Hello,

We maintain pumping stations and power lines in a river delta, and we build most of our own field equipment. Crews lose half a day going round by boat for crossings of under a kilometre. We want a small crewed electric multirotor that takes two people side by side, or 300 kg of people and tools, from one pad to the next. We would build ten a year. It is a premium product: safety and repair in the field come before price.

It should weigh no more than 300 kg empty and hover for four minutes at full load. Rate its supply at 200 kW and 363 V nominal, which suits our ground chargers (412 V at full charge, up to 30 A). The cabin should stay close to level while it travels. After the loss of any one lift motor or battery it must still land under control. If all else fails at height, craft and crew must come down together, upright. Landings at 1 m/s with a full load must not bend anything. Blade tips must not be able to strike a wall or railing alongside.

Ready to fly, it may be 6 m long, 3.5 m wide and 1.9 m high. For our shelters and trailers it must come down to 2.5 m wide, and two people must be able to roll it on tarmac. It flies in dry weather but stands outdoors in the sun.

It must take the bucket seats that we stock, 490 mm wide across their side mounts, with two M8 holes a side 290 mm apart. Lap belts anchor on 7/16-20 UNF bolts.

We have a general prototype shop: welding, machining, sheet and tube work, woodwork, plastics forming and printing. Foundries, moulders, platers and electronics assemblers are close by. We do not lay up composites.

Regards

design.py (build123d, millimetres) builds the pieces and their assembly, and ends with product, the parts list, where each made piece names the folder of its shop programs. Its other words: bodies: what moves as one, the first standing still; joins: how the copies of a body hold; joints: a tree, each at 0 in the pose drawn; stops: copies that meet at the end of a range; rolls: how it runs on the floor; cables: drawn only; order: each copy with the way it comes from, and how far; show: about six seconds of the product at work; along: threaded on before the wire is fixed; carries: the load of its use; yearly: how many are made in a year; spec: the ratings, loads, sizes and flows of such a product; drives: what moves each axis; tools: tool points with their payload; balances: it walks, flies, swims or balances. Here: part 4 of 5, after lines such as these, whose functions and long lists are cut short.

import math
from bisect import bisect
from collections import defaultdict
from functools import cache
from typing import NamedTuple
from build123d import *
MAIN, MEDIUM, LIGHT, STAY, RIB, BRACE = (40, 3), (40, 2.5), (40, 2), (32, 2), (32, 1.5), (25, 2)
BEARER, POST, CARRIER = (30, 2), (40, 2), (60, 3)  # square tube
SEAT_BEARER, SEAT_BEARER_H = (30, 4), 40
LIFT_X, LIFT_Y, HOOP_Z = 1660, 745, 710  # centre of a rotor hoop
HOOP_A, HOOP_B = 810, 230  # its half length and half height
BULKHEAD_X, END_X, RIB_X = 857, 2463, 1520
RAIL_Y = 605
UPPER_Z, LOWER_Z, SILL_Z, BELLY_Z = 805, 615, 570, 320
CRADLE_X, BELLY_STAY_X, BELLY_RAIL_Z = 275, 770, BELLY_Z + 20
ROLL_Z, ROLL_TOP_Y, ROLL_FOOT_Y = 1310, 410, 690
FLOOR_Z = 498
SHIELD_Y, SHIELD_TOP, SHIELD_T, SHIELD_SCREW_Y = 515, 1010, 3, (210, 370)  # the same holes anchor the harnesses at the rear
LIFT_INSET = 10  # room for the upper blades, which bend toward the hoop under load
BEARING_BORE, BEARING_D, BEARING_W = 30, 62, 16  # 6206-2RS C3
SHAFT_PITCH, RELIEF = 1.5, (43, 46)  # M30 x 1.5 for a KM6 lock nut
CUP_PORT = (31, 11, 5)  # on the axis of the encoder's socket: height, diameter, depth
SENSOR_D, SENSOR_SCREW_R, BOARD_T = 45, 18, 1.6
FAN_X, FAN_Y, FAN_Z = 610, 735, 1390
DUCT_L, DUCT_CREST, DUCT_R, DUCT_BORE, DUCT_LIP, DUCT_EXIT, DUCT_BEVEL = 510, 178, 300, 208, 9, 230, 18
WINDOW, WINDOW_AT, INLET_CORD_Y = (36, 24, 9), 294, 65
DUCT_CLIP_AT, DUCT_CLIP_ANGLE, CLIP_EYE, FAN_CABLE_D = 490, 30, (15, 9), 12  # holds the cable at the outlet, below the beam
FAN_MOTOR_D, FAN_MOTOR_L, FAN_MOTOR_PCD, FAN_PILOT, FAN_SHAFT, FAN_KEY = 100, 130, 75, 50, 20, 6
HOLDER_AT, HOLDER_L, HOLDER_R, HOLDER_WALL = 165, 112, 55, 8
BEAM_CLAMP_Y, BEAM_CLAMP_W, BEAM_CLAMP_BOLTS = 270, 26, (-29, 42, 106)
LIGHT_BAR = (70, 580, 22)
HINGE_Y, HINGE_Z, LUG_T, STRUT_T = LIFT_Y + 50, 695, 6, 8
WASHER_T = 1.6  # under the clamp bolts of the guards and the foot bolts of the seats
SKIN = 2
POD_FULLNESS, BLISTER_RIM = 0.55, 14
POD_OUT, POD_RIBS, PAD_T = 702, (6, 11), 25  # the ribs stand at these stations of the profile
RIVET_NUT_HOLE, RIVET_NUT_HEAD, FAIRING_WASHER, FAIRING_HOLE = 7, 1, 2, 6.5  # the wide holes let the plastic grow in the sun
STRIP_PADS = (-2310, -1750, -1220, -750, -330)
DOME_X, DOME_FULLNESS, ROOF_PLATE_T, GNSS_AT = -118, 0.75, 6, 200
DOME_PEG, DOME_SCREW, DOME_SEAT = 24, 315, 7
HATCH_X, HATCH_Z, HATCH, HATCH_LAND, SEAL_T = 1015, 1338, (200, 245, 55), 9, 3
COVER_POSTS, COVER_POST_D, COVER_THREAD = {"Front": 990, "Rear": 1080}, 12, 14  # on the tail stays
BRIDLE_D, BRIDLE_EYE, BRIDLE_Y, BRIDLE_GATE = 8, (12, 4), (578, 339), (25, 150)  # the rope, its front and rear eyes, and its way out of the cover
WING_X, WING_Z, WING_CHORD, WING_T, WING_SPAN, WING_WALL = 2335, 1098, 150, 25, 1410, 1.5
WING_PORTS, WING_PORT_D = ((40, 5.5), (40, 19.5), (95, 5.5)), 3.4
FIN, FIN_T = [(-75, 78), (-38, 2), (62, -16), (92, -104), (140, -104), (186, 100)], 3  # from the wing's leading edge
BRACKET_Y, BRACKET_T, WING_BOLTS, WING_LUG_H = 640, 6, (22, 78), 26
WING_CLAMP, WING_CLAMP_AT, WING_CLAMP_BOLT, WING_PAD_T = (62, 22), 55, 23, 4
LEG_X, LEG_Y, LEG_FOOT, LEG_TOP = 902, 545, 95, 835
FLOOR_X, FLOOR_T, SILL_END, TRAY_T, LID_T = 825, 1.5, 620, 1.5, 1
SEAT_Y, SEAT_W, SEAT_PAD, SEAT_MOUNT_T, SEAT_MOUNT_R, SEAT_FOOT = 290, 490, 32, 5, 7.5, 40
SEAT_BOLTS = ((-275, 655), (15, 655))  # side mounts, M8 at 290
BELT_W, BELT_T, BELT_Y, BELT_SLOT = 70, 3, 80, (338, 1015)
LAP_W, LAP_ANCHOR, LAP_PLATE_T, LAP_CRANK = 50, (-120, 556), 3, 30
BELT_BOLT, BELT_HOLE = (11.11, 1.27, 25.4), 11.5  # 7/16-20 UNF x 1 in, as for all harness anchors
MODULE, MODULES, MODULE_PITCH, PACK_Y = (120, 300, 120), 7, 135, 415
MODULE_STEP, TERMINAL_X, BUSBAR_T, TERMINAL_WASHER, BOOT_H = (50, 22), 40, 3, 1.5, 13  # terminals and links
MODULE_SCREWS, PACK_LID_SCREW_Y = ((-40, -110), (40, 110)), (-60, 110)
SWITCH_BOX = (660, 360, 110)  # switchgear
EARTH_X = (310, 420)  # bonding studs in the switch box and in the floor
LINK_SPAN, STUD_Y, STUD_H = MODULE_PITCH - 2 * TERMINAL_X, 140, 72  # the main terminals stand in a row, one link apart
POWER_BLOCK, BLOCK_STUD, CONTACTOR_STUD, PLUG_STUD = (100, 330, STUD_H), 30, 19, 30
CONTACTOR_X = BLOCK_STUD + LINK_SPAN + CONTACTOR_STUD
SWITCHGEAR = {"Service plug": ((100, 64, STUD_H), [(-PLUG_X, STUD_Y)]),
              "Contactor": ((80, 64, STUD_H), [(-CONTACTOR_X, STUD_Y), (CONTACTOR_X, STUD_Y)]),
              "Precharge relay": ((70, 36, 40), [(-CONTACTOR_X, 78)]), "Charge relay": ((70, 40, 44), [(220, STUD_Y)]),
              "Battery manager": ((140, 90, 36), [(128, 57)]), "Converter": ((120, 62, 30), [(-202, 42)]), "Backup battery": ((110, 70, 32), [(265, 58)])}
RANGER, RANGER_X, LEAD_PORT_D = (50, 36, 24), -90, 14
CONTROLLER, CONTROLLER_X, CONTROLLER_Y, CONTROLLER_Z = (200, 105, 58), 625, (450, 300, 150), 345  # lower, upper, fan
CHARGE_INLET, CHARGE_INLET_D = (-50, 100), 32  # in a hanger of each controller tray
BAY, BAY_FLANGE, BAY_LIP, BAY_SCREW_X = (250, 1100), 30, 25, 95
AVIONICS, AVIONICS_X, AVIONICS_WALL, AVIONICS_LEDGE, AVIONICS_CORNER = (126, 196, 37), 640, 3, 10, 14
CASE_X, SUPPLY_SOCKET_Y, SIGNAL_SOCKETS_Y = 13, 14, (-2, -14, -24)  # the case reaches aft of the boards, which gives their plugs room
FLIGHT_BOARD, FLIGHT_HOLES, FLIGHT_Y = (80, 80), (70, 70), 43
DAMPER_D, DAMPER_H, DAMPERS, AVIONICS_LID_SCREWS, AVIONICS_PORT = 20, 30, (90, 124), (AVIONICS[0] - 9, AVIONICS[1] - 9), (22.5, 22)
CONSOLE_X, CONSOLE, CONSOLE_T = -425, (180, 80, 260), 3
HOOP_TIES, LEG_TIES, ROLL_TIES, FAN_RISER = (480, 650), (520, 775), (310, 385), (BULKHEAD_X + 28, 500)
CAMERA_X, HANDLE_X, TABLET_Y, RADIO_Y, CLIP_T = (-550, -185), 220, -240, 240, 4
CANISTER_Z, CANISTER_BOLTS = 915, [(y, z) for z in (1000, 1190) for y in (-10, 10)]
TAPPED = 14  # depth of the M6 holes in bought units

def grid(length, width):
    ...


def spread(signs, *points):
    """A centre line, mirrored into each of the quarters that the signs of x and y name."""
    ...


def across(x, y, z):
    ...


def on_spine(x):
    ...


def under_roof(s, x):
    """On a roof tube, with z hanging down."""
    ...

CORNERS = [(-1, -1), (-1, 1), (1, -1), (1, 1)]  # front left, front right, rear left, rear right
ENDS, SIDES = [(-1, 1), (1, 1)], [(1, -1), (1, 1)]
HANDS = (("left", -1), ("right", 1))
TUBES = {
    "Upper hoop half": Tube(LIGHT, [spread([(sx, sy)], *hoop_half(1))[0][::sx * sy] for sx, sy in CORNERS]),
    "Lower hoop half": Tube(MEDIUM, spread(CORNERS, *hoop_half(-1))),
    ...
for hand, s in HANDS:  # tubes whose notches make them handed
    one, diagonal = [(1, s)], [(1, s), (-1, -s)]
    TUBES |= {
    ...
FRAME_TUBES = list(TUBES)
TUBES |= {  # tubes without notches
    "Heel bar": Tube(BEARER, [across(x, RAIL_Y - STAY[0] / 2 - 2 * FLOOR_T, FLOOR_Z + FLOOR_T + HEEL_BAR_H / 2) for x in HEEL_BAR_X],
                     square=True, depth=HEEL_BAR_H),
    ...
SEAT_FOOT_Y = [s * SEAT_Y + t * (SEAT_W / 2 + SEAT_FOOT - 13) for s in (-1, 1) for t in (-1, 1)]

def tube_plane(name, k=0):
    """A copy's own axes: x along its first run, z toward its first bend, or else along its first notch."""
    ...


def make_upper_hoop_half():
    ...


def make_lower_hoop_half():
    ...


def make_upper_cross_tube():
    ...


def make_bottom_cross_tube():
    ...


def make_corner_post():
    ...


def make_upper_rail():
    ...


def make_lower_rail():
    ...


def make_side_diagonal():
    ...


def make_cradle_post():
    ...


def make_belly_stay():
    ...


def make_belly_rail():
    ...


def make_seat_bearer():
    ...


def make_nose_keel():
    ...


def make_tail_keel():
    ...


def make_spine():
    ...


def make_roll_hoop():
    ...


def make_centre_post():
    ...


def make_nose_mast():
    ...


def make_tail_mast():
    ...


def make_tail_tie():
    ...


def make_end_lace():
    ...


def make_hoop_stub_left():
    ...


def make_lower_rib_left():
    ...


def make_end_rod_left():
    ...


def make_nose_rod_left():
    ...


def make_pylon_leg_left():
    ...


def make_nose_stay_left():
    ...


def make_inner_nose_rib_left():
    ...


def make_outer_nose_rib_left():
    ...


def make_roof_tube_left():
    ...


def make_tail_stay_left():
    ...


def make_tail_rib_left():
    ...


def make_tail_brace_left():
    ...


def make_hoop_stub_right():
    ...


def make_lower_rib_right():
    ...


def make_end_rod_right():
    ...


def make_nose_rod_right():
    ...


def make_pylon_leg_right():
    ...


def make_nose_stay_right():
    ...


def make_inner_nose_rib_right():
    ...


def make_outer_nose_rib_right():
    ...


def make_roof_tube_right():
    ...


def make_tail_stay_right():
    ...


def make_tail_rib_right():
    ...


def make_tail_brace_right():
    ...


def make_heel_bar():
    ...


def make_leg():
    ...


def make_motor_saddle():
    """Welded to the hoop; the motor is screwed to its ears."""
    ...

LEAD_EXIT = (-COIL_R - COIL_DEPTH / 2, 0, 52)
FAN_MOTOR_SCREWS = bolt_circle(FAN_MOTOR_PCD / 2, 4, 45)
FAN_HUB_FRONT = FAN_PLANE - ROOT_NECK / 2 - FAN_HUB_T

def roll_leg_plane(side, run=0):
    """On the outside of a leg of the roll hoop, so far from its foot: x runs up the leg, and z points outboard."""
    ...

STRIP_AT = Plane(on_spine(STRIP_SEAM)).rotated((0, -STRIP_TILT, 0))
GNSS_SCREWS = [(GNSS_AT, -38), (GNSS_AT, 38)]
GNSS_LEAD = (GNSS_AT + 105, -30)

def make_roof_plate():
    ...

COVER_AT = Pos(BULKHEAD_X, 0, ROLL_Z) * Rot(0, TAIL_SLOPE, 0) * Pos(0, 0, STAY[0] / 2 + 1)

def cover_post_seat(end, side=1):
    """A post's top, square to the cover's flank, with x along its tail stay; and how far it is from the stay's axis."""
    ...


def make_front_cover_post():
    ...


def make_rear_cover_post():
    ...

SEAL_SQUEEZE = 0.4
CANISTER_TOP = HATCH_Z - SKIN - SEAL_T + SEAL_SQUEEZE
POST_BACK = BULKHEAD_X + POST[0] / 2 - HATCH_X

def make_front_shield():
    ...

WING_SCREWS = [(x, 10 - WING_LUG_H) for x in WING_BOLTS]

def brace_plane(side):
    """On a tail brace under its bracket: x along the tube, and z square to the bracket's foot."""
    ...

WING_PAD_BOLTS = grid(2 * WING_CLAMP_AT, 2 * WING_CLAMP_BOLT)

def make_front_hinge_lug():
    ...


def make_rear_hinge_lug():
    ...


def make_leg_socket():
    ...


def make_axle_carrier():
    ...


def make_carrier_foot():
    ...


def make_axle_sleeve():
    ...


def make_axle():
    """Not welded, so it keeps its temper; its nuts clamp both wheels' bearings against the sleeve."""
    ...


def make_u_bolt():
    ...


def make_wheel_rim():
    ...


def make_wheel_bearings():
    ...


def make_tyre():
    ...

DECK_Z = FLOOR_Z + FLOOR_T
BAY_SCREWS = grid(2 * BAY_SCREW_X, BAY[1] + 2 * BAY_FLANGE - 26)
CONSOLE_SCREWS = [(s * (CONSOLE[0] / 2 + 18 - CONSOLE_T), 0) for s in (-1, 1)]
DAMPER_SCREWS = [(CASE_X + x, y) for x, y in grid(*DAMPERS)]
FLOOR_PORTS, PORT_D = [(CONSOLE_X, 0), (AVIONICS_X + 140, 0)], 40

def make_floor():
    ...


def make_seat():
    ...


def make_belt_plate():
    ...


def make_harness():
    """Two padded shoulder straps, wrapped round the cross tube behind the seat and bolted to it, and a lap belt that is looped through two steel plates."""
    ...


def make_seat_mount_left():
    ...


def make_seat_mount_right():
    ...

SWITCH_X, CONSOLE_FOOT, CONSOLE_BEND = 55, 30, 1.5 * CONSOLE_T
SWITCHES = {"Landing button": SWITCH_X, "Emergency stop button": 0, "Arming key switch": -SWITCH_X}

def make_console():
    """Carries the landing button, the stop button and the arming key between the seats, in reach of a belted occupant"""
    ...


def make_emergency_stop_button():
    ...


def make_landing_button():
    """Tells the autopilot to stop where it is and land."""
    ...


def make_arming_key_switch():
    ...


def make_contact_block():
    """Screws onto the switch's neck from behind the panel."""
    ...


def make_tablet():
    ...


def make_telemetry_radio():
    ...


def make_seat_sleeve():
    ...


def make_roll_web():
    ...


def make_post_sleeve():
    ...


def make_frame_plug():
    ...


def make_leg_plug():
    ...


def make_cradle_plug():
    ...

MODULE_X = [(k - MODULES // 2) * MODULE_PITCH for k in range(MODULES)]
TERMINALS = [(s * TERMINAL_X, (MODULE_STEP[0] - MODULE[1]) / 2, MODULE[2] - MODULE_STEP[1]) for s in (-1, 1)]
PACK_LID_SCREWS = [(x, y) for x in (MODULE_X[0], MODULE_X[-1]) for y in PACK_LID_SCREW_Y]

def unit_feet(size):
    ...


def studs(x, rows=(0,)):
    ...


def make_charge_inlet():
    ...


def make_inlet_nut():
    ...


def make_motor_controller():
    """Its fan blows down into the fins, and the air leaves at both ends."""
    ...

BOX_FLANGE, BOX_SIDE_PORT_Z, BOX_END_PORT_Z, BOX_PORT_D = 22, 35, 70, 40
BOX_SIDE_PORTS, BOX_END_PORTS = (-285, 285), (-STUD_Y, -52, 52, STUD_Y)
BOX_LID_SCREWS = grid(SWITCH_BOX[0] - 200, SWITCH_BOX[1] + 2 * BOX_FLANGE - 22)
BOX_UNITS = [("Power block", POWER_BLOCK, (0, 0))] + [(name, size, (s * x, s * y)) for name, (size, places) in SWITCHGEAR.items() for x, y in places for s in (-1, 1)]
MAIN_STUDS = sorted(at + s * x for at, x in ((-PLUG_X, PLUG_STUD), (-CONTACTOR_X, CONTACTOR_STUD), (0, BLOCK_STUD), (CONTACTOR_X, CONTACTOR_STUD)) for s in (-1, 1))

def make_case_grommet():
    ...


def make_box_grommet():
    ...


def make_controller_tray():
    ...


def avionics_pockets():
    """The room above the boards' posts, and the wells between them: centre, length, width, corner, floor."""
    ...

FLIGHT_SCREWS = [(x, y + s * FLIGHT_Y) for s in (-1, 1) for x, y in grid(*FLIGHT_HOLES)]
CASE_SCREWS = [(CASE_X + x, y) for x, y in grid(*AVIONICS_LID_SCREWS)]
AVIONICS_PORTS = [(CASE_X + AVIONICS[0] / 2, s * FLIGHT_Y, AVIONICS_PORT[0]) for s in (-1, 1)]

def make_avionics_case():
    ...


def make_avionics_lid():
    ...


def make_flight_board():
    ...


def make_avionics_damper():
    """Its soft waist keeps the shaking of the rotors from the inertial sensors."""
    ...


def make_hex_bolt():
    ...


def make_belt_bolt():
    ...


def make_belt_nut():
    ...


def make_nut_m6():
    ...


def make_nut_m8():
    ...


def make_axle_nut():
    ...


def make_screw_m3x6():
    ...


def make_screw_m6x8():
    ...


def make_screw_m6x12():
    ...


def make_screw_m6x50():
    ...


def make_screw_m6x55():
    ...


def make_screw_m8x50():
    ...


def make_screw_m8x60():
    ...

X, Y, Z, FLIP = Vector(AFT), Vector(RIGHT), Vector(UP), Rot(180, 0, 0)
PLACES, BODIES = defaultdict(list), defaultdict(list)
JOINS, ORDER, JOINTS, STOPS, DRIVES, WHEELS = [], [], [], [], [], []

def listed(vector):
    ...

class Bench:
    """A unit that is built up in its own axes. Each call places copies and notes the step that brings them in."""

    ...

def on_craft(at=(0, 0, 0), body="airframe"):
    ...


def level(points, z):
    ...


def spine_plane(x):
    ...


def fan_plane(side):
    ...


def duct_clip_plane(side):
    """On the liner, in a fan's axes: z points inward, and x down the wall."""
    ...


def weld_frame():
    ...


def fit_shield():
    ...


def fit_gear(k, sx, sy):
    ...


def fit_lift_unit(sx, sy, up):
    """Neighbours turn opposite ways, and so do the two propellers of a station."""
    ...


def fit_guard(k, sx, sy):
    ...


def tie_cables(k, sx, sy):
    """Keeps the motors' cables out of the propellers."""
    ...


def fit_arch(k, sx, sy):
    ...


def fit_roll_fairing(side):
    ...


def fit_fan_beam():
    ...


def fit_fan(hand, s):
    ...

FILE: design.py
def fit_tail_wing():
    on_craft().fit("Frame plug", TUBES["Tail keel"].runs[0][-1], Z * 30, press=["Tail keel-1"])
    wing = Bench(Plane((WING_X, 0, WING_Z), X, -Y))
    strip = wing.fit("Tail strip")
    clamps, braces = [Plane.YZ.offset(s * WING_CLAMP_AT) for s in (-1, 1)], {hand: on_craft(brace_plane(s)) for hand, s in HANDS}
    for hand, s in HANDS:
        out = Z * -s
        wing.fit("Tail lug", out * (BRACKET_Y - BRACKET_T) - Z * LUG_T / 2, Y * -30, weld=strip)
        wing.fit("Tail fin", out * (WING_SPAN + FIN_T) / 2 - Z * FIN_T / 2, out * 30)
        wing.drive("Tapping screw", [out * (WING_SPAN / 2 + FIN_T) + port for port in WING_PORTS], out)
        foot = Bench(brace_plane(s))
        pad = foot.fit("Bracket pad", (0, 0, WING_CLAMP[1]))
        Bench(wing.at, steps=foot.steps).fit("Tail bracket", out * BRACKET_Y - Z * BRACKET_T / 2, Y * 30, weld=pad)
        braces[hand].fit("Brace clamp", clamps, Z * 40)
        braces[hand].fit("Brace clamp", [Location(clamp) * Rot(0, 0, 180) for clamp in clamps], Z * -30)
        braces[hand].take(f"{hand} tail bracket", foot, Z * 40)
        braces[hand].bolt("M6x60", level(WING_PAD_BOLTS, WING_CLAMP[1] + WING_PAD_T), Z, 2 * WING_CLAMP[1] + WING_PAD_T)
    tail = on_craft(wing.at)
    tail.take("tail wing", wing, Y * 150)
    for s in (-1, 1):
        tail.drive("Screw M6x12", level(WING_SCREWS, s * (BRACKET_Y + BRACKET_T / 2)), Z * s)


def fit_roof_and_parachute():
    craft, roof = on_craft(), on_craft(spine_plane(DOME_X).offset(ROOF_PLATE_T))
    seats = [Plane((-END_X, 0, HOOP_Z + 30), Y, Z)] + [Plane(on_spine(x), Y, spine_plane(x).x_dir) for x in STRIP_PADS]
    pads = [craft.fit("Spine pad", seat.offset(-PAD_T / 2), seat.y_dir * 40, glue=["Spine-1"])[0] for seat in seats]
    craft.fit("Spine strip", STRIP_AT, Z * 120, glue=pads[1:])
    craft.fit("Nose cap", STRIP_AT, (-140, 0, 70), glue=pads[:1])
    roof.fit("Roof grommet", (*GNSS_LEAD, -ROOF_PLATE_T), Z * 20)
    roof.fit("GNSS receiver", (GNSS_AT, 0, 0), Z * 30)
    roof.drive("Screw M5x12", level(GNSS_SCREWS, 6), Z)
    roof.fit("Aerial dome", (0, 0, -BLISTER_RIM), Z * 60)
    roof.drive("Screw M5x12", [(DOME_SCREW, 0, DOME_SEAT)], Z, Z * 70)
    canister = craft.fit("Parachute canister", (HATCH_X, 0, 0), X * 40, Z * 480)
    craft.drive("Screw M6x60", [(BULKHEAD_X - POST[0] / 2, y, z) for y, z in CANISTER_BOLTS], -X)
    craft.fit("Hatch seal", (HATCH_X, 0, CANISTER_TOP), Z * 30, glue=canister)
    cover = craft.fit("Rear cover", COVER_AT, Z * 150)
    for seat in (cover_post_seat(end, s)[0] for end in COVER_POSTS for _, s in HANDS):
        craft.fit("Cover screw", seat.offset(SKIN), seat.z_dir * 20)
    seal = craft.fit("Hatch seal", (HATCH_X, 0, HATCH_Z - SEAL_SQUEEZE), Z * 30, glue=cover)
    hatch = craft.fit("Parachute hatch", (HATCH_X, 0, HATCH_Z - SEAL_SQUEEZE + SEAL_T), Z * 30, glue=seal)
    craft.fit("Hatch hinge", (HATCH_X + HATCH[0] / 2, 0, HATCH_Z), Z * 30, glue=hatch + cover)
    anchors = ((-BULKHEAD_X, BRIDLE_Y[0], UPPER_Z), (BULKHEAD_X, BRIDLE_Y[1], ROLL_Z))  # each eye is captive between two welded nodes
    ORDER.append({"put": [craft.copy("Bridle eye", Plane((x, s * y, z), z_dir=Y)) for x, y, z in anchors for _, s in HANDS], "in_place": "tied"})


def fit_avionics():
    deck, case = on_craft((AVIONICS_X, 0, DECK_Z)), Bench((AVIONICS_X, 0, DECK_Z + DAMPER_H))
    on_craft().fit("Box grommet", level(FLOOR_PORTS, FLOOR_Z), Z * 20)
    on_craft().bolt("M6x12", [(EARTH_X[1], 0, DECK_Z)], Z, FLOOR_T, Z * 340, Y * 700)
    case.fit("Avionics case")
    case.fit("Case grommet", [Plane(port, z_dir=X).offset(-AVIONICS_WALL) for port in AVIONICS_PORTS], X * 20)
    case.fit("Avionics damper", level(DAMPER_SCREWS, -DAMPER_H), Z * -20)
    case.drive("Screw M6x8", level(DAMPER_SCREWS, avionics_pockets()[1][-1]), Z)
    case.fit("Flight board", [(0, s * FLIGHT_Y, AVIONICS_LEDGE) for _, s in HANDS], Z * 40)
    case.drive("Screw M3x6", level(FLIGHT_SCREWS, AVIONICS_LEDGE + BOARD_T), Z)
    case.fit("Avionics lid", (0, 0, AVIONICS[2]), Z * 20)
    case.drive("Screw M3x6", level(CASE_SCREWS, AVIONICS[2] + TRAY_T), Z)
    deck.take("flight computer", case, Z * 400)
    deck.drive("Screw M6x8", level(DAMPER_SCREWS, -FLOOR_T), -Z)

    deck, console = on_craft((CONSOLE_X, 0, DECK_Z)), Bench((CONSOLE_X, 0, DECK_Z + CONSOLE[2] - CONSOLE_T))
    console.fit("Console")
    for switch, x in SWITCHES.items():
        console.fit(switch, (x, 0, CONSOLE_T), Z * 30)
        console.fit("Contact block", (x, 0, 0), Z * -30)
    deck.take("console", console, Y * 300, Z * 340, Y * 400)
    deck.bolt("M6x12", level(CONSOLE_SCREWS, CONSOLE_T), Z, CONSOLE_T + FLOOR_T, Z * 340, Y * 700)


def fit_controllers(end, sx):
    bay, deck = Bench(Plane((sx * CONTROLLER_X, 0, CONTROLLER_Z), X * sx, Z)), on_craft((sx * CONTROLLER_X, 0, DECK_Z))
    row = [s * y for y in CONTROLLER_Y[:3 if sx > 0 else 2] for _, s in HANDS]
    bay.fit("Controller tray")
    bay.fit("Motor controller", [(0, y, FLOOR_T) for y in row], Z * 170)
    bay.drive("Screw M6x12", [(x, y, 0) for y in row for x, _ in unit_feet(CONTROLLER)], -Z)
    inlet = Plane((CHARGE_INLET[0], BAY[1] / 2, CHARGE_INLET[1]), z_dir=Y)
    bay.fit("Charge inlet", inlet, Y * 50)
    bay.fit("Inlet nut", Location(inlet.offset(-FLOOR_T)) * FLIP, Y * -38, Z * 120)
    deck.take(f"{end} controller bay", bay, Z * -220)
    deck.bolt("M6x12", level(BAY_SCREWS, 0), Z, 2 * FLOOR_T)


def link_up(bench, posts, turns):
    """Joins a row of terminals in series, with a lug at each end. Gives the place and the copy of each link and lug."""
    links, ends = [(a + b) / 2 for a, b in zip(posts[1::2], posts[2::2])], [posts[0], posts[-1]]
    live = bench.fit("Busbar", links, Z * 40) + bench.fit("Cable lug", [Pos(at) * Rot(0, 0, turn) for at, turn in zip(ends, turns)], Z * 50)
    bench.fit("Terminal washer", [post + Z * BUSBAR_T for post in posts], Z * 40)
    bench.drive("Screw M6x16", [post + Z * (BUSBAR_T + TERMINAL_WASHER) for post in posts], Z)
    return list(zip(links + ends, live))

def fit_power_pack():
    cradle = Bench()
    box = Bench((0, 0, BELLY_Z), steps=cradle.steps)
    shell = box.fit("Switch box")
    bearers = cradle.fit("Battery bearer", [tube_plane("Battery bearer", k) for k in (0, 1)], Z * -30, weld=shell)
    for bearer, sx in zip(bearers, (-1, 1)):
        cradle.fit("Bearer sleeve", [(sx * CRADLE_X, s * RAIL_Y, BELLY_Z - BEARER[0] / 2) for s in (-1, 1)], Z * -40, weld=[bearer])
    packs = [Bench(Plane((0, s * PACK_Y, BELLY_Z), X * s, Z), steps=cradle.steps) for _, s in HANDS]
    for pack in packs:
        pack.fit("Battery tray", (0, 0, 0), Z * 130, weld=bearers)
    length, width, height = SWITCH_BOX
    for s in (-1, 1):
        box.fit("Box grommet", [Plane((x, s * (width / 2 - TRAY_T), BOX_SIDE_PORT_Z), z_dir=Y * s) for x in BOX_SIDE_PORTS], Y * 40 * s)
        box.fit("Box grommet", [Plane((s * (length / 2 - TRAY_T), y, BOX_END_PORT_Z), z_dir=X * s) for y in BOX_END_PORTS], X * 40 * s)
    box.bolt("M6x12", [(EARTH_X[0], 0, TRAY_T)], Z, TRAY_T, Z * 120)
    box.fit("Sensor grommet", (RANGER_X - 50, 0, 0), Z * 130)
    for name, size, (x, y) in BOX_UNITS:
        box.fit(name, (x, y, TRAY_T), Z * 130)
        box.drive("Screw M6x12", [(x + u, y + v, 0) for u, v in unit_feet(size)], -Z)
    box.fit("Rangefinder", Pos(RANGER_X, 0, 0) * FLIP, Z * -40)
    box.drive("Screw M6x12", [(RANGER_X + u, v, TRAY_T) for u, v in unit_feet(RANGER)], Z)
    for _, s in HANDS:
        half = Bench(Plane((0, s * STUD_Y, BELLY_Z + TRAY_T + STUD_H), X * s, Z), steps=cradle.steps)
        link_up(half, [X * x for x in MAIN_STUDS], (-90, 90))
    box.fit("Switch box lid", (0, 0, height), Z * 30)
    box.drive("Tapping screw", level(BOX_LID_SCREWS, height + LID_T), Z)
    posts = [Vector(at + x, y, z + TRAY_T) for at in MODULE_X for x, y, z in TERMINALS]
    for pack in packs:
        pack.fit("Battery module", [(x, 0, TRAY_T) for x in MODULE_X], Z * 130)
        pack.drive("Screw M6x12", [(at + x, y, 0) for at in MODULE_X for x, y in MODULE_SCREWS], -Z)
        for at, metal in link_up(pack, posts, (0, 0)):
            pack.fit("End boot" if at in posts else "Link boot", at, Z * 40, press=[metal])  # stretched on
        pack.fit("Battery lid", (0, 0, TRAY_T + MODULE[2]), Z * 30)
        pack.drive("Screw M6x12", level(PACK_LID_SCREWS, TRAY_T + MODULE[2] + LID_T), Z)
    craft = on_craft()
    craft.take("power pack", cradle, Z * -200)
    craft.drive("Screw M8x45", level(grid(2 * CRADLE_X, 2 * RAIL_Y), BELLY_Z - BEARER[0]), -Z)


def fit_cabin():
    craft = on_craft()
    for _, s in HANDS:
        seat = on_craft((0, s * SEAT_Y, 0))
        for hand, t in HANDS:
            seat.fit(f"Seat mount {hand}", (0, t * SEAT_W / 2, DECK_Z), Z * 340)
            feet = [Vector(x, t * (SEAT_FOOT_Y[-1] - SEAT_Y), DECK_Z + SEAT_MOUNT_T) for x in (-CRADLE_X, CRADLE_X)]
            seat.fit("Washer M8", feet, Z * 340, Y * 700 * s)
            seat.bolt("M8x60", [foot + Z * WASHER_T for foot in feet], Z, WASHER_T + SEAT_MOUNT_T + FLOOR_T + SEAT_BEARER_H, Z * 340, Y * 700 * s)
            anchor = Plane((LAP_ANCHOR[0], t * SEAT_W / 2, LAP_ANCHOR[1]), z_dir=Y * t)
            seat.fit("Belt plate", Plane((LAP_ANCHOR[0], 0, 0), X * t, Z), Z * 340, Y * 700 * s)
            seat.fit("Belt bolt", anchor.offset(SEAT_MOUNT_T), Y * 28 * t, Z * 330, X * -300, Y * 700 * s)
            seat.drive("Belt nut", [anchor.offset(-LAP_PLATE_T).origin], Y * -t, Z * 340, Y * 700 * s)
        seat.fit("Seat", (0, 0, 0), X * -200, Z * 140, Y * 50 * s, Z * 160, Y * 700 * s)
        for _, t in HANDS:
            seat.drive("Hex bolt", [(x, t * (SEAT_W / 2 + SEAT_MOUNT_T), z) for x, z in SEAT_BOLTS], Y * t, Z * 260, X * -300, Y * 700 * s)
        ORDER.append({"put": [seat.copy("Harness")], "in_place": "threaded"})
        for fastener, way in (("Screw M6x60", X), ("Nut M6", -X)):
            anchors = [Vector(BULKHEAD_X, s * y, UPPER_Z) + way * (MAIN[0] / 2 + BELT_T) for y in SHIELD_SCREW_Y]
            craft.drive(fastener, anchors, way, way * 50 - Z * 50, Z * -50, Y * 700 * s)
    for x in CAMERA_X:
        on_craft(under_roof(-1, x)).fit("Cabin camera", (0, 0, 0), Z * 50, snap=["Roof tube left-1"])
    handle = on_craft(under_roof(1, HANDLE_X))
    handle.fit("Parachute handle", (0, 0, 0), Z * 50)
    handle.bolt("M6x50", [(0, -STAY[0] / 2 - 4, 0)], -Y, STAY[0] + 8)


def lay_out():
    weld_frame()
    fit_shield()
    for k, corner in enumerate(CORNERS):
        fit_gear(k, *corner)
    fit_avionics()
    fit_controllers("front", -1)
    fit_controllers("rear", 1)
    fit_cabin()
    fit_tail_wing()
    for _, s in HANDS:
        fit_roll_fairing(s)
    for k, corner in enumerate(CORNERS):
        fit_lift_unit(*corner, 1)
        fit_lift_unit(*corner, -1)
        tie_cables(k, *corner)
        fit_arch(k, *corner)
        fit_guard(k, *corner)
    fit_fan_beam()
    fit_roof_and_parachute()
    for hand, s in HANDS:
        fit_fan(hand, s)
    fit_power_pack()


def placed(name, piece):
    return [place * piece for place in PLACES[name]]


lay_out()


# ---------------------------------------------------------------- Wiring
# The thin leads are laced to the tubes that they follow; their lacing and plugs are left out
CABLES = []
SIDE_Z, END_Z, UNIT_Z = BELLY_Z + BOX_SIDE_PORT_Z, BELLY_Z + BOX_END_PORT_Z, BELLY_Z + 20
BAY_Z, BAY_TOP = CONTROLLER_Z + 18, CONTROLLER_Z + FLOOR_T + CONTROLLER[2]
BAY_END, SOCKET_X, SOCKET_Z = CONTROLLER_X + CONTROLLER[0] / 2, AVIONICS_X + FLIGHT_BOARD[0] / 2, DECK_Z + DAMPER_H + AVIONICS_LEDGE + 6
CHANNELS = ((1, 1), (-1, -1))  # the right pack's wiring, and the left one's


def cable(d, *corners, signs=((1, 1),), finish="black rubber", radius=None):
    """Straight runs between the corners, which are rounded; mirrored into the quarters that the signs name."""
    for run in spread(signs, *corners):
        points = [Vector(p) for p in run]
        ways = [(b - a).normalized() for a, b in zip(points, points[1:])]
        through = [(points[0], ways[0])]
        for corner, before, after in zip(points[1:], ways, ways[1:]):
            tangent = (radius or 3.6 * d) * math.tan(math.radians(before.get_angle(after) / 2))
            through += [(corner - before * tangent, before), (corner + after * tangent, after)]
        CABLES.append({"d": d, "finish": finish, "through": [["airframe", listed(p), listed(way)] for p, way in through + [(points[-1], ways[-1])]]})


def unit_end(name, side, y=None, z=UNIT_Z):
    """A terminal at the front (-1) or rear (1) end of a unit in the switch box's right half."""
    size, [(x, middle), *_] = SWITCHGEAR[name]
    return x + side * size[0] / 2, y or middle, z


def unit_top(name, x=0, y=0):
    size, [at, *_] = SWITCHGEAR[name]
    return at[0] + x, at[1] + y, BELLY_Z + TRAY_T + size[2]


def jumper(d, start, end, z, **words):
    """From one unit to another, over those between them."""
    cable(d, start, (*start[:2], z), (*end[:2], z), end, signs=CHANNELS, **words)


def wire_power():
    lug_x, lug_y, orange = MODULE_X[-1] + TERMINAL_X, PACK_Y + TERMINALS[0][1] - 52, dict(finish="orange rubber")
    block, stud_z = POWER_BLOCK[0] / 2, BELLY_Z + TRAY_T + STUD_H + BUSBAR_T
    for sx, stud in ((-1, MAIN_STUDS[0]), (1, MAIN_STUDS[-1])):
        cable(16, (sx * lug_x, lug_y, BELLY_Z + TERMINALS[0][2] - 1), (sx * lug_x, STUD_Y, END_Z), (stud + sx * 52, STUD_Y, END_Z), signs=CHANNELS, **orange)
    # The precharge bridges the plus contactor; the charge relay lies on the pack's side of both contactors
    for stud, name, x, y, z in ((2, "Precharge relay", -19, 0, 412), (3, "Precharge relay", 19, 0, 412), (2, "Charge relay", 20, -15, 422), (-1, "Charge relay", -20, -15, 412)):
        jumper(4, (MAIN_STUDS[stud], STUD_Y - 9.5, stud_z), unit_top(name, x, y), z, **orange)
    inlet_x, inlet_z, port = CONTROLLER_X + CHARGE_INLET[0], CONTROLLER_Z + CHARGE_INLET[1], BOX_SIDE_PORTS[1] + 8
    cable(8, unit_end("Charge relay", 1, z=SIDE_Z - 8), (port, STUD_Y, SIDE_Z - 8), (port, 242, SIDE_Z - 8), (492, 242, SIDE_Z - 8), (492, 242, inlet_z),
          (492, 380, inlet_z), (inlet_x, 460, inlet_z), (inlet_x, BAY[1] / 2 - 38, inlet_z), signs=CHANNELS, **orange)
    box, floor = EARTH_X
    cable(6, (box + 5, 0, BELLY_Z - 4), (floor, 0, BELLY_Z - 4), (floor, 0, FLOOR_Z - 10), finish="green rubber")
    cable(5, (-block, 30, UNIT_Z), unit_end("Converter", 1, y=30), signs=CHANNELS, **orange)
    for sx in (-1, 1):
        for (_, s), y in zip(HANDS, CONTROLLER_Y):  # the block's left half feeds the lower motors, its right half the upper ones
            for across_port, up_port, x, z, to in [(-7.4, -4.3, 698 + 12 * s, 462, -y), (0, 8.5, 560, 474, y), (7.4, -4.3, 540, 458, CONTROLLER_Y[2])][:2 + (sx > 0)]:
                port = (BOX_END_PORTS[2] + across_port, END_Z + up_port)
                cable(14, (block, port[0], port[1] - 18), (250, *port), (380, *port), (x, port[0], z), (x, to + 20, z), (x, to + 20, BAY_TOP), signs=[(sx, s)])


def wire_motors():
    beside, riser = LIFT_Y - 32, BULKHEAD_X - 55
    for up, y in zip((-1, 1), CONTROLLER_Y):
        tube = HOOP_Z + up * HOOP_B
        for d, gap, tail in ((16, 0, [(-230, LEAD_EXIT[2]), LEAD_EXIT[::2]]), (4, 11, [(-190, CUP_PORT[0]), (-SENSOR_D / 2 + 1, CUP_PORT[0])])):
            z, out = BAY_Z + (20 if up > 0 else 0), beside - gap
            climb = [(riser, out, 858)] if up > 0 else [(890, out, 285), (1000, out, 340), (890, out, 552)]  # the lower motor's leads hang in a drip loop
            cable(d, (BAY_END, y + gap, z), (riser - gap, y + gap, z), (riser - gap, out, z), *climb, (1270, out, tube - up * 14),
                  *[(LIFT_X + x, LIFT_Y, tube - up * (LIFT_INSET + h)) for x, h in tail], signs=CORNERS, radius=58)
    (back, out), outlet, motor = FAN_RISER, FAN_X + DUCT_L + 52, FAN_X + HOLDER_AT + HOLDER_WALL + FAN_MOTOR_L
    _, *eye = Bench(Location(fan_plane(1)) * Location(duct_clip_plane(1))).point((CLIP_EYE[0], 0, RIVET_NUT_HEAD + CLIP_EYE[1]))
    leg = [tuple(roll_leg_plane(1, run).offset(-MAIN[0] / 2).origin + X * (back - BULKHEAD_X)) for run in (ROLL_TIES[0] - 40, ROLL_TIES[1] + 55)]
    cable(FAN_CABLE_D, (BAY_END, CONTROLLER_Y[2], BAY_Z), (back, CONTROLLER_Y[2], BAY_Z), (back, out, BAY_Z), (back, out, LEG_TOP + 20), *leg,
          (outlet, 500, 1220), (outlet, *eye), (outlet - 130, *eye), (motor + 40, FAN_Y, FAN_Z), (motor, FAN_Y, FAN_Z), signs=SIDES)


def socket(side, y, up=0):
    """From a socket on the rear edge of a flight board, out through the case's grommet."""
    wall, middle, z = Vector(AVIONICS_PORTS[side > 0]) + (AVIONICS_X, 0.3 * y, DECK_Z + DAMPER_H + up)
    return [(SOCKET_X, side * FLIGHT_Y + y, SOCKET_Z), (wall - 10, middle, z), (wall + 22, middle, z)]


def wire_controls():
    side, gangway, (port_x, _), post = CONTROLLER[1] / 2, 222, FLOOR_PORTS[1], BULKHEAD_X - 32
    supply, cabin, drive, lamp = SUPPLY_SOCKET_Y, *SIGNAL_SOCKETS_Y
    for _, s in HANDS:
        # Each board's own drive bus passes all ten controllers
        z = CONTROLLER_Z + 13 + 5 * s
        cable(5, *socket(s, drive, -4), (port_x + 8, 4 * s, SOCKET_Z), (port_x + 8, 4 * s, 440), (700, s * CONTROLLER_Y[2], 440), (700, s * CONTROLLER_Y[2], BAY_TOP))
        cable(5, (700, CONTROLLER_Y[0] - side, z), (700, CONTROLLER_Y[1] + side, z), signs=CORNERS)
        cable(5, (700, CONTROLLER_Y[1] - side, z), (700, CONTROLLER_Y[2] + side, z), signs=SIDES)
        cable(5, *across(-700, CONTROLLER_Y[1] - side, z))
        cable(5, (540, CONTROLLER_Y[1] - side, z), (540, gangway, z), (-540, gangway, z), (-540, CONTROLLER_Y[1] - side, z), signs=SIDES)
        # Its loom to its battery manager, and the cabin bus to the display and the radio
        manager = [s * v for v in unit_top("Battery manager", -50, 35)[:2]]
        cable(7, *socket(s, supply), (port_x - 8, 5 * s, SOCKET_Z), (port_x - 8, 5 * s, 460), (690, s * 120, 489), (490, s * 205, 489), (370, s * 214, 400),
              (BOX_SIDE_PORTS[1], s * 214, SIDE_Z), (BOX_SIDE_PORTS[1], s * 105, SIDE_Z), (250, manager[1], 415), (*manager, 415),
              (*manager, unit_top("Battery manager")[2]))
        cable(4, *socket(s, cabin, -1), (port_x, 10 * s, SOCKET_Z), (port_x, 10 * s, 448), (port_x, s * 230, 448), (-842, s * 230, 448),
              (-842, s * RADIO_Y, UPPER_Z - 19))
    cable(3, socket(-1, cabin)[0], (SOCKET_X + 16, cabin - FLIGHT_Y, SOCKET_Z), (SOCKET_X + 16, cabin + FLIGHT_Y, SOCKET_Z), socket(1, cabin)[0])
    roof = Bench(spine_plane(DOME_X).offset(ROOF_PLATE_T))
    cable(4, *[tuple(roof.point(p)) for p in ((GNSS_AT + 30, 0, 12), (*GNSS_LEAD, 16), (*GNSS_LEAD, -26))], (post, -24, ROLL_Z), (post, -24, SOCKET_Z + 16),
          *socket(-1, cabin, 5)[::-1])
    cable(4, (post - 5, 24, FAN_Z + 50), (post - 5, 24, SOCKET_Z + 16), *socket(1, lamp)[::-1])
    # Cell monitoring, from module to module and to the manager
    face, port = PACK_Y - MODULE[1] / 2, BOX_SIDE_PORTS[1] - 9
    for x in MODULE_X[:-1]:
        cable(5, (x + MODULE[0] / 2, face + 20, SIDE_Z), (x + MODULE_PITCH - MODULE[0] / 2, face + 20, SIDE_Z), signs=SIDES)
    cable(5, (port, face, SIDE_Z + 9), (port, 108, SIDE_Z + 9), unit_end("Battery manager", 1, y=98, z=350), signs=CHANNELS)
    # 12 V rails, coils, rangefinder
    jumper(4, unit_top("Converter", 50, -22), unit_top("Backup battery", -30, -28), 402)
    cable(5, unit_end("Backup battery", -1), unit_end("Battery manager", 1), signs=CHANNELS)
    for x, to in ((-CONTACTOR_X, -60), (CONTACTOR_X, 15)):
        jumper(3, (x + 33, STUD_Y - 26, BELLY_Z + TRAY_T + 16), unit_top("Battery manager", to, 25), 404)
    jumper(3, unit_top("Precharge relay", 28, -8), unit_top("Battery manager", -40, 18), 400)
    jumper(3, unit_top("Charge relay", 0, -16), unit_top("Battery manager", 60, 30), 380)
    ranger, manager = RANGER_X - 50, unit_top("Battery manager", 12, -32)
    cable(3, (RANGER_X - RANGER[0] / 2, 0, 306), (ranger, 0, 306), (ranger, 0, 372), (ranger, -manager[1], 372), (ranger, -manager[1], manager[2]))
    # Stop loops and landing button: one pole of each switch for each channel
    blocks = DECK_Z + CONSOLE[2] - CONSOLE_T - 45
    for _, s in HANDS:
        manager = [s * v for v in unit_top("Battery manager", -20, 28)[:2]]
        cable(4, (CONSOLE_X + s * (SWITCH_X - 15), 10, blocks + 10), (CONSOLE_X + s * 15, 10, blocks + 10), signs=SIDES)
        cable(5, (CONSOLE_X, 10 * s, blocks), (CONSOLE_X, 10 * s, 470), (CONSOLE_X, 205 * s, 470), (-370, 210 * s, 400), (-292, 210 * s, SIDE_Z + 9),
              (-292, 105 * s, SIDE_Z + 9), (-260, manager[1], 408), (*manager, 408), (*manager, unit_top("Battery manager")[2]))
        cable(4, (HATCH_X, 8 * s, CANISTER_Z - 40), (HATCH_X, 8 * s, 770), (post + 12, 8 * s, 740), (post + 12, 8 * s, SOCKET_Z + 16), *socket(s, supply, 5.5)[::-1])
    cable(5, tuple(under_roof(1, HANDLE_X).from_local_coords((8, 0, 24))), (800, 355, 1280), (900, 335, 1265), (HATCH_X, 200, 1150),
          (HATCH_X, HATCH[1] / 2, 1150))  # pull cable


def rig_bridle():
    """Four legs, 2.7 m long in front and 2.2 m behind, meet 2.75 m above the loaded centre of gravity, so that the craft comes down on its wheels.

    They are stowed over the fan beam and the lamp and outside every tube, under tape and the spine's strip, which they tear off
    """
    mouth, (front, rear), eye = HATCH_X - HATCH[0] / 2, BRIDLE_Y, (MAIN[0] + BRIDLE_D) / 2
    lamp, gap = ROLL_Z + BEAM_CLAMP_BOLTS[2] + 74, LIGHT_BAR[1] / 10
    rope = dict(signs=SIDES, finish="dark grey plastic", radius=12)
    beside_spine = lambda x, y, rise: (x, y, on_spine(x)[2] + rise)
    cable(BRIDLE_D, (mouth, gap - 6, CANISTER_TOP - 6), (893, gap - 6, 1355), (846, gap, lamp), (746, gap, lamp), beside_spine(730, 27, 8), beside_spine(330, 30, 8),
          beside_spine(255, 56, 16), beside_spine(150, 62, 8), beside_spine(-150, 28, 0), beside_spine(-825, 28, 0), (-845, 110, 1070), (-872, 200, UPPER_Z + eye),
          (-872, front - 50, UPPER_Z + eye), (-BULKHEAD_X, front, UPPER_Z + eye), **rope)
    cable(BRIDLE_D, (mouth, gap + 6, CANISTER_TOP - 6), (893, gap + 6, 1355), (892, rear - 45, FAN_Z), (872, rear - 15, FAN_Z + eye),
          (BULKHEAD_X - eye, rear, FAN_Z + eye), (BULKHEAD_X - eye, rear, ROLL_Z), **rope)


def rig_inlet_cords():
    """Two upright cords across each duct's inlet, from crest to crest of its cowl."""
    for y in (-INLET_CORD_Y, INLET_CORD_Y):
        half = [(FAN_X + at, math.sqrt(r * r - y * y)) for at, r in ((DUCT_CREST - 10, DUCT_R - 2.5), (-1.5, DUCT_BORE + 2 * DUCT_LIP))]
        cable(3, *[(x, FAN_Y + y, FAN_Z + s * h) for s in (1, -1) for x, h in half[::s]], signs=SIDES)


wire_power()
wire_motors()
wire_controls()
rig_bridle()
rig_inlet_cords()


# ---------------------------------------------------------------- Bill of materials
ALLOY, STRONG_ALLOY, SHEET_ALLOY = "aluminium 6061-T6", "aluminium 7075-T6", "aluminium 5052-H32"
BLACK, WHITE, BRIGHT = "black paint", "white paint", "aluminium"
WELDMENT = FRAME_TUBES + ["Bearer sleeve", "Seat sleeve", "Post sleeve", "Cradle plug", "Leg socket", "Front hinge lug", "Rear hinge lug", "Roof plate",
                          "Heel bar", "Roll web", "Battery bearer", "Axle carrier", "Carrier foot", "Axle sleeve", "Fan motor holder", "Beam socket", "Fan vane",
                          "Motor saddle", "Front cover post", "Rear cover post", "Guard", "Guard sleeve"]
MADE = [  # material, finish, pieces
    (ALLOY, BLACK, WELDMENT + ["Fan beam", "Tail bracket", "Bracket pad"]),
    (ALLOY, "black anodised", ["Outer spacer", "Motor base", "Motor bell", "Encoder cup", "Crush cone", "Fan hub half", "Spinner",
                               "Avionics case", "Avionics lid"]),
    (ALLOY, BRIGHT, ["Beam clamp", "Brace clamp", "Guard strut", "Pivot spacer"]),
    (STRONG_ALLOY, "black anodised", ["Leg", "Fan blade"]),
    (STRONG_ALLOY, BRIGHT, ["Axle"]),
    (ALLOY, WHITE, ["Tail lug", "Tail fin"]),
    ("aluminium 6063-T6", WHITE, ["Tail strip"]),
    (SHEET_ALLOY, BLACK, ["Floor", "Seat mount left", "Seat mount right", "Console", "Controller tray", "Switch box", "Switch box lid", "Battery tray",
                          "Battery lid", "Duct liner"]),
    ("alloy steel 42CrMo4", "zinc steel", ["Motor shaft"]),
    ("stainless steel 304", "stainless steel", ["Inner spacer", "U bolt"]),
    ("copper", "tin", ["Busbar"]),
    ("mahogany", BLACK, ["Propeller CCW", "Propeller CW"]),
    ("ASA", "black plastic", ["Duct inlet", "Duct panel", "Duct panel with port"]),
    ("PA12", "white plastic", ["Aerial dome", "Nose cap"]),
    ("ASA", "white plastic", ["Guard pod", "Arch fairing", "Roll fairing", "Spine strip", "Rear cover", "Parachute hatch"]),
    ("PC", "clear", ["Front shield"]),
    ("foam", "dark grey plastic", ["Wide pod rib", "Narrow pod rib", "Spine pad", "Hatch seal", "Front duct former", "Rear duct former"]),
    ("FR4", "green plastic", ["Encoder board", "Flight board"]),
]


def thread(d, pitch, start, run, male=False):
    return {"male": male, "d": d, "pitch": pitch, "from": listed(start), "to": listed(Vector(start) + run)}


def m6_holes(points, way=Z, depth=TAPPED):
    return [thread(6, 1, point, way * depth) for point in points]


def unit(name, grams, finish="black plastic", material="aluminium", **words):
    return {"bought": name, "grams": grams, "finish": finish, "material": material, **words}


def footed(name, grams, size, finish="black plastic", material="PA6", terminals=()):
    return unit(name, grams, finish, material, threads=m6_holes(level(unit_feet(size), 0)) + m6_holes(terminals, -Z))


def switch_head(name, grams, finish, material):
    return unit(name, grams, finish, material, threads=[thread(22, 1.5, (0, 0, 0), Z * -13, True)])


LIFT_BEARING = "sealed deep groove ball bearing 6206-2RS C3, 30 x 62 x 16"
LIFT_MOTOR = "frameless outrunner motor, 268 x 36, 36 slots, 42 poles, laminations of 0.2, 450 V, 80 N m rated, 130 N m peak, wound for 3700 rpm at 330 V"
FAN_MOTOR = "brushless inrunner motor, through-ventilated, 100 x 130, 450 V, 15 N m rated, 25 N m peak, wound for 7000 rpm at 330 V"
WHEEL, LAMP = "light-aircraft wheel 260 x 85, split alloy rim, ball bearings with bore 20, 150 kg", "LED warning light bar, 580 long, 12 V 9 W"
BOUGHT = {
    # Screws in tapped holes are set with medium thread locker, the motors' feet at 18 N m. Those of the propellers (8 N m) and the terminals (7 N m) stand on springs.
    # The screws of the fairings have a dry locking patch instead, since thread locker cracks ASA.
    **{name: {"bought": f"ISO4762 {name.split()[1]}", "finish": "zinc steel"} for name in PLACES if name.startswith("Screw")},
    "Hex bolt": {"bought": "ISO4017 M8x16"},
    "Washer M8": {"bought": "ISO7089 M8"},
    "Tapping screw": {"bought": "TAPPING 4.2x13"},
    "Nut M6": {"bought": "ISO7040 M6"},
    "Nut M8": {"bought": "ISO7040 M8"},
    "Axle nut": {"bought": "ISO7040 M16"},
    "Fairing screw": {"bought": "ISO7380 M5x20"},
    "Cover screw": {"bought": "ISO7380 M5x12"},
    "Countersunk screw": {"bought": "ISO10642 M5x12"},
    "Drive pin": {"bought": "ISO2338 8x35"},
    "Rivet nut": unit("blind rivet nut M5, flat head, sheet 0.5-3, steel", 2, "zinc steel", "zinc steel", threads=[thread(5, 0.8, (0, 0, -6.5), Z * -5.5)]),
    "Fairing washer": unit("nylon washer 5.3 x 10 x 2", 0.2, "white plastic", "PA6"),
    "Terminal washer": unit("conical spring washer DIN 6796 for M6", 1.4, "zinc steel", "spring steel"),
    "Spring washer pair": unit("two conical spring washers DIN 6796 for M8", 6.2, "zinc steel", "spring steel"),
    "Belt bolt": unit("harness anchor bolt 7/16-20 UNF x 1 in, grade 8", 30, "zinc steel", "steel", threads=[thread(*BELT_BOLT[:2], (0, 0, 0), Z * -BELT_BOLT[2], True)]),
    "Belt nut": unit("nylon-insert nut 7/16-20 UNF", 10, "zinc steel", "steel", threads=[thread(*BELT_BOLT[:2], (0, 0, 0), Z * 11.5)]),
    "Belt plate": unit("cranked harness end plate for 50 mm webbing and a 7/16 in bolt, 15 kN", 68, "zinc steel", "steel"),
    "Bearing inner ring": unit(LIFT_BEARING, 70, "steel", "bearing steel"),
    "Bearing outer ring": unit(LIFT_BEARING, 130, "steel", "bearing steel"),
    "Encoder magnet": {"bought": "MAGNET 6x3"},  # magnetised across its diameter
    "Shaft lock nut": unit("bearing lock nut KM6, M30 x 1.5, self-locking", 40, "steel", "steel", threads=[thread(BEARING_BORE, SHAFT_PITCH, (0, 0, 0), Z * 7)]),
    "Wheel rim": unit(WHEEL, 370, "dark grey paint"),
    "Wheel bearings": unit(WHEEL, 242, "steel", "bearing steel"),
    "Tyre": unit(WHEEL, 1080, "black rubber", "rubber"),
    "Lift stator": unit(LIFT_MOTOR, 3400, "copper", "electrical steel"),
    "Lift magnet rotor": unit(LIFT_MOTOR, 1700, "steel", "steel"),
    "Fan motor stator": unit(FAN_MOTOR, 2400, BLACK, threads=m6_holes(level(FAN_MOTOR_SCREWS, 0))),
    "Fan motor rotor": unit(FAN_MOTOR, 1400, "steel", "steel", threads=[thread(16, 2, (0, 0, FAN_HUB_FRONT - HOLDER_AT - HOLDER_WALL + 2), Z * -20, True)]),
    "Motor controller": footed("brushless motor controller with its own 92 mm cooling fan, 450 V, 100 A, 150 A peak, to 1.5 kHz, two CAN ports, encoder input, plug-in leads",
                               1250, CONTROLLER, BLACK, "aluminium"),
    "Battery module": unit("sealed lithium battery module 14S, 51.8 V 22 Ah, 25 C (550 A), with protection board and thermistors", 5900, material="PA6",
                           threads=m6_holes(level(MODULE_SCREWS, 0)) + m6_holes(TERMINALS + [(0, y, MODULE[2]) for y in PACK_LID_SCREW_Y], -Z)),
    "Cable lug": unit("copper cable lug with insulated barrel, 70 mm2, M6", 35, "tin", "copper"),
    "Link boot": unit("wrap-round insulating boot for a link of 81 x 32", 10, "black rubber", "silicone", flexible=True),
    "End boot": unit("insulating boot for a 70 mm2 lug", 3, "black rubber", "silicone"),
    "Service plug": footed("touch-proof service disconnect with fuse, 700 V DC 630 A", 500, SWITCHGEAR["Service plug"][0], "orange plastic",
                           terminals=studs(PLUG_STUD)),
    "Contactor": footed("DC contactor 900 V 600 A, 12 V coil with economiser", 450, SWITCHGEAR["Contactor"][0], terminals=studs(CONTACTOR_STUD)),
    "Power block": footed("fused power distribution block, 2 poles, 600 V, two halves of 630 A joined by a 400 A fuse, each with ways of 4 x 150 A, 63 A and 2 A", 1100,
                          POWER_BLOCK, "grey plastic", terminals=studs(BLOCK_STUD, (-STUD_Y, STUD_Y))),
    "Precharge relay": footed("precharge relay with resistor 100 ohm 50 W, 450 V, 12 V coil", 130, SWITCHGEAR["Precharge relay"][0]),
    "Charge relay": footed("DC relay, 2 poles, 450 V 30 A, with fuse, 12 V coil", 160, SWITCHGEAR["Charge relay"][0]),
    "Charge inlet": unit("touch-proof DC charging socket with cap, 450 V 30 A, 2 poles, earth and pilot, IP67, M32 x 1.5", 70, material="PA6",
                         threads=[thread(CHARGE_INLET_D, 1.5, (0, 0, 0), Z * -14, True)]),
    "Inlet nut": unit("panel nut M32 x 1.5", 4, material="PA6", threads=[thread(CHARGE_INLET_D, 1.5, (0, 0, 0), Z * 5)]),
    "Battery manager": footed("battery management master, 98 cells, CAN, with coil drivers, fused 12 V outputs, current sensor and insulation monitor", 250,
                              SWITCHGEAR["Battery manager"][0]),
    "Converter": footed("isolated DC-DC converter and charger, 250-450 V to 14.2 V, 100 W", 280, SWITCHGEAR["Converter"][0], BRIGHT, "aluminium"),
    "Backup battery": footed("lithium iron phosphate battery, 12.8 V 3 Ah, with protection board and thermistor", 380, SWITCHGEAR["Backup battery"][0]),
    "Rangefinder": footed("laser rangefinder and optical flow sensor, 40 m, 12 V, CAN", 50, RANGER),
    "GNSS receiver": unit("GNSS receiver with compass, 12 V, CAN", 60, material="ABS"),
    "Light bar": unit(LAMP, 750, BLACK),
    "Light bar lens": unit(LAMP, 120, "#ff5a14 plastic", "PC"),
    "Emergency stop button": switch_head("emergency stop button head with shroud, 22 mm, twist release", 65, "red plastic", "PA6"),
    "Landing button": switch_head("push button head, 22 mm, recessed", 20, "green plastic", "PA6"),
    "Arming key switch": switch_head("key switch head, 22 mm, 2 positions", 55, "chrome", "zinc"),
    "Contact block": unit("switch contact block with mounting collar, 22 mm, 2 poles, 24 V 6 A", 30, material="PA6", threads=[thread(22, 1.5, (0, 0, 0), Z * -13)]),
    "Avionics damper": unit("waisted anti-vibration bobbin 20 x 30, 30 Shore A, 3.5 N/mm, M6 x 8 at both ends", 17, "black rubber", "silicone",
                            threads=m6_holes([(0, 0, 0)], Z, 8) + m6_holes([(0, 0, DAMPER_H)], -Z, 8)),
    "Box grommet": unit("push-in rubber grommet for a 40 mm hole, 1.5 mm panel", 4, "black rubber", "rubber"),
    "Encoder grommet": unit("slit rubber strain-relief grommet for an 11 mm hole and a 4 mm lead", 1, "black rubber", "rubber"),
    "Case grommet": unit("push-in rubber grommet for a 22 mm hole, 3 mm panel", 2, "black rubber", "rubber"),
    "Roof grommet": unit("push-in rubber grommet for a 14 mm hole, 6 mm panel", 1, "black rubber", "rubber"),
    "Sensor grommet": unit("push-in rubber grommet for a 14 mm hole, 1.5 mm panel", 1, "black rubber", "rubber"),
    "Hoop tie": unit("cable tie 7.6 x 250, UV-proof", 3, material="PA6", flexible=True),
    "Leg tie": unit("cable tie 7.6 x 200, UV-proof", 3, material="PA6", flexible=True),
    "Roll tie": unit("cable tie 7.6 x 200, UV-proof", 3, material="PA6", flexible=True),
    "Cable clip": unit("cushioned loop clamp for a 12 mm cable, steel, M5", 7, "black rubber", "steel"),
    "Frame plug": unit("ribbed end plug for tube 40 x 2", 6, material="HDPE"),
    "Guard plug": unit("ribbed end plug for tube 35 x 1.5", 4, material="HDPE"),
    "Leg plug": unit("ribbed end plug for tube 33.7 x 3.2", 4, material="HDPE"),
    "Seat": unit("carbon racing bucket seat, side mounts M8 at 290", 4200, material="carbon fibre laminate",
                 threads=[thread(8, 1.25, (x, s * SEAT_W / 2, z), Y * -18 * s) for x, z in SEAT_BOLTS for s in (-1, 1)]),
    "Harness": unit("four-point harness, 70 mm webbing, with shoulder pads", 800, material="fabric", flexible=True),
    "Parachute canister": unit("ballistic rescue parachute in its canister, for 700 kg", 12000, WHITE,
                               threads=m6_holes([(POST_BACK, y, z) for y, z in CANISTER_BOLTS], X, 24)),
    "Bridle eye": unit("spliced eye of a parachute bridle leg, HMPE rope 8 mm, 60 kN", 12, "dark grey plastic", "fabric", flexible=True),
    "Hatch hinge": unit("self-adhesive film hinge, 30 long", 1, material="PVC"),
    "Parachute handle": unit("parachute release handle on a saddle for 32 mm tube", 120, "red paint"),
    "Cabin camera": unit("action camera with its own battery, on a tube clip", 160, material="PA6"),
    "Tablet": unit("7 inch flight display, 12 V, CAN, on a tube clip", 420, material="PA6"),
    "Telemetry radio": unit("telemetry radio with stub aerial, 868 MHz, 12 V, CAN, on a tube clip", 90, material="PA6"),
}
PIECES = {name: {"folder": name.lower().replace(" ", "_"), "material": material, "finish": finish} for material, finish, names in MADE for name in names} | BOUGHT
ROTORS = [drive["joint"] for drive in DRIVES]
GUARDS = {joint["name"]: joint["range"][1] for joint in JOINTS if "range" in joint}

if __name__ == "__main__":
    assembly = Compound(children=[
        *placed("Upper hoop half", make_upper_hoop_half()),  # Upper hoop half
        *placed("Lower hoop half", make_lower_hoop_half()),  # Lower hoop half
        *placed("Upper cross tube", make_upper_cross_tube()),  # Upper cross tube
        *placed("Bottom cross tube", make_bottom_cross_tube()),  # Bottom cross tube
        *placed("Corner post", make_corner_post()),  # Corner post
        *placed("Upper rail", make_upper_rail()),  # Upper rail
        *placed("Lower rail", make_lower_rail()),  # Lower rail
        *placed("Side diagonal", make_side_diagonal()),  # Side diagonal
        *placed("Cradle post", make_cradle_post()),  # Cradle post
        *placed("Belly stay", make_belly_stay()),  # Belly stay
        *placed("Belly rail", make_belly_rail()),  # Belly rail
        *placed("Seat bearer", make_seat_bearer()),  # Seat bearer
        *placed("Nose keel", make_nose_keel()),  # Nose keel
        *placed("Tail keel", make_tail_keel()),  # Tail keel
        *placed("Spine", make_spine()),  # Spine
        *placed("Roll hoop", make_roll_hoop()),  # Roll hoop
        *placed("Centre post", make_centre_post()),  # Centre post
        *placed("Nose mast", make_nose_mast()),  # Nose mast
        *placed("Tail mast", make_tail_mast()),  # Tail mast
        *placed("Tail tie", make_tail_tie()),  # Tail tie
        *placed("End lace", make_end_lace()),  # End lace
        *placed("Hoop stub left", make_hoop_stub_left()),  # Hoop stub left
        *placed("Lower rib left", make_lower_rib_left()),  # Lower rib left
        *placed("End rod left", make_end_rod_left()),  # End rod left
        *placed("Nose rod left", make_nose_rod_left()),  # Nose rod left
        *placed("Pylon leg left", make_pylon_leg_left()),  # Pylon leg left
        *placed("Nose stay left", make_nose_stay_left()),  # Nose stay left
        *placed("Inner nose rib left", make_inner_nose_rib_left()),  # Inner nose rib left
        *placed("Outer nose rib left", make_outer_nose_rib_left()),  # Outer nose rib left
        *placed("Roof tube left", make_roof_tube_left()),  # Roof tube left
        *placed("Tail stay left", make_tail_stay_left()),  # Tail stay left
        *placed("Tail rib left", make_tail_rib_left()),  # Tail rib left
        *placed("Tail brace left", make_tail_brace_left()),  # Tail brace left
        *placed("Hoop stub right", make_hoop_stub_right()),  # Hoop stub right
        *placed("Lower rib right", make_lower_rib_right()),  # Lower rib right
        *placed("End rod right", make_end_rod_right()),  # End rod right
        *placed("Nose rod right", make_nose_rod_right()),  # Nose rod right
        *placed("Pylon leg right", make_pylon_leg_right()),  # Pylon leg right
        *placed("Nose stay right", make_nose_stay_right()),  # Nose stay right
        *placed("Inner nose rib right", make_inner_nose_rib_right()),  # Inner nose rib right
        *placed("Outer nose rib right", make_outer_nose_rib_right()),  # Outer nose rib right
        *placed("Roof tube right", make_roof_tube_right()),  # Roof tube right
        *placed("Tail stay right", make_tail_stay_right()),  # Tail stay right
        *placed("Tail rib right", make_tail_rib_right()),  # Tail rib right
        *placed("Tail brace right", make_tail_brace_right()),  # Tail brace right
        *placed("Cradle plug", make_cradle_plug()),  # Cradle plug
        *placed("Leg socket", make_leg_socket()),  # Leg socket
        *placed("Front hinge lug", make_front_hinge_lug()),  # Front hinge lug
        *placed("Motor saddle", make_motor_saddle()),  # Motor saddle
        *placed("Rear hinge lug", make_rear_hinge_lug()),  # Rear hinge lug
        *placed("Seat sleeve", make_seat_sleeve()),  # Seat sleeve
        *placed("Post sleeve", make_post_sleeve()),  # Post sleeve
        *placed("Roof plate", make_roof_plate()),  # Roof plate
        *placed("Floor", make_floor()),  # Floor
        *placed("Heel bar", make_heel_bar()),  # Heel bar
        *placed("Roll web", make_roll_web()),  # Roll web
        *placed("Front cover post", make_front_cover_post()),  # Front cover post
        *placed("Rear cover post", make_rear_cover_post()),  # Rear cover post
        *placed("Front shield", make_front_shield()),  # Front shield
        *placed("Tablet", make_tablet()),  # Tablet
        *placed("Telemetry radio", make_telemetry_radio()),  # Telemetry radio
        *placed("Screw M6x50", make_screw_m6x50()),  # Screw M6x50
        *placed("Nut M6", make_nut_m6()),  # Nut M6
        *placed("Screw M6x55", make_screw_m6x55()),  # Screw M6x55
        *placed("Leg", make_leg()),  # Leg
        *placed("Leg plug", make_leg_plug()),  # Leg plug
        *placed("Frame plug", make_frame_plug()),  # Frame plug
        *placed("Screw M8x60", make_screw_m8x60()),  # Screw M8x60
        *placed("Nut M8", make_nut_m8()),  # Nut M8
        *placed("Axle carrier", make_axle_carrier()),  # Axle carrier
        *placed("Carrier foot", make_carrier_foot()),  # Carrier foot
        *placed("Axle sleeve", make_axle_sleeve()),  # Axle sleeve

        *placed("Screw M8x50", make_screw_m8x50()),  # Screw M8x50
        *placed("U bolt", make_u_bolt()),  # U bolt
        *placed("Axle", make_axle()),  # Axle
        *placed("Wheel bearings", make_wheel_bearings()),  # Wheel bearings
        *placed("Wheel rim", make_wheel_rim()),  # Wheel rim
        *placed("Tyre", make_tyre()),  # Tyre
        *placed("Axle nut", make_axle_nut()),  # Axle nut
        *placed("Box grommet", make_box_grommet()),  # Box grommet
        *placed("Screw M6x12", make_screw_m6x12()),  # Screw M6x12
        *placed("Avionics case", make_avionics_case()),  # Avionics case
        *placed("Case grommet", make_case_grommet()),  # Case grommet
        *placed("Avionics damper", make_avionics_damper()),  # Avionics damper
        *placed("Screw M6x8", make_screw_m6x8()),  # Screw M6x8
        *placed("Flight board", make_flight_board()),  # Flight board
        *placed("Screw M3x6", make_screw_m3x6()),  # Screw M3x6
        *placed("Avionics lid", make_avionics_lid()),  # Avionics lid
        *placed("Console", make_console()),  # Console
        *placed("Landing button", make_landing_button()),  # Landing button
        *placed("Contact block", make_contact_block()),  # Contact block
        *placed("Emergency stop button", make_emergency_stop_button()),  # Emergency stop button
        *placed("Arming key switch", make_arming_key_switch()),  # Arming key switch
        *placed("Controller tray", make_controller_tray()),  # Controller tray
        *placed("Motor controller", make_motor_controller()),  # Motor controller
        *placed("Charge inlet", make_charge_inlet()),  # Charge inlet
        *placed("Inlet nut", make_inlet_nut()),  # Inlet nut
        *placed("Seat mount left", make_seat_mount_left()),  # Seat mount left
        *placed("Belt plate", make_belt_plate()),  # Belt plate
        *placed("Belt bolt", make_belt_bolt()),  # Belt bolt
        *placed("Belt nut", make_belt_nut()),  # Belt nut
        *placed("Seat mount right", make_seat_mount_right()),  # Seat mount right
        *placed("Seat", make_seat()),  # Seat
        *placed("Hex bolt", make_hex_bolt()),  # Hex bolt
        *placed("Harness", make_harness()),  # Harness
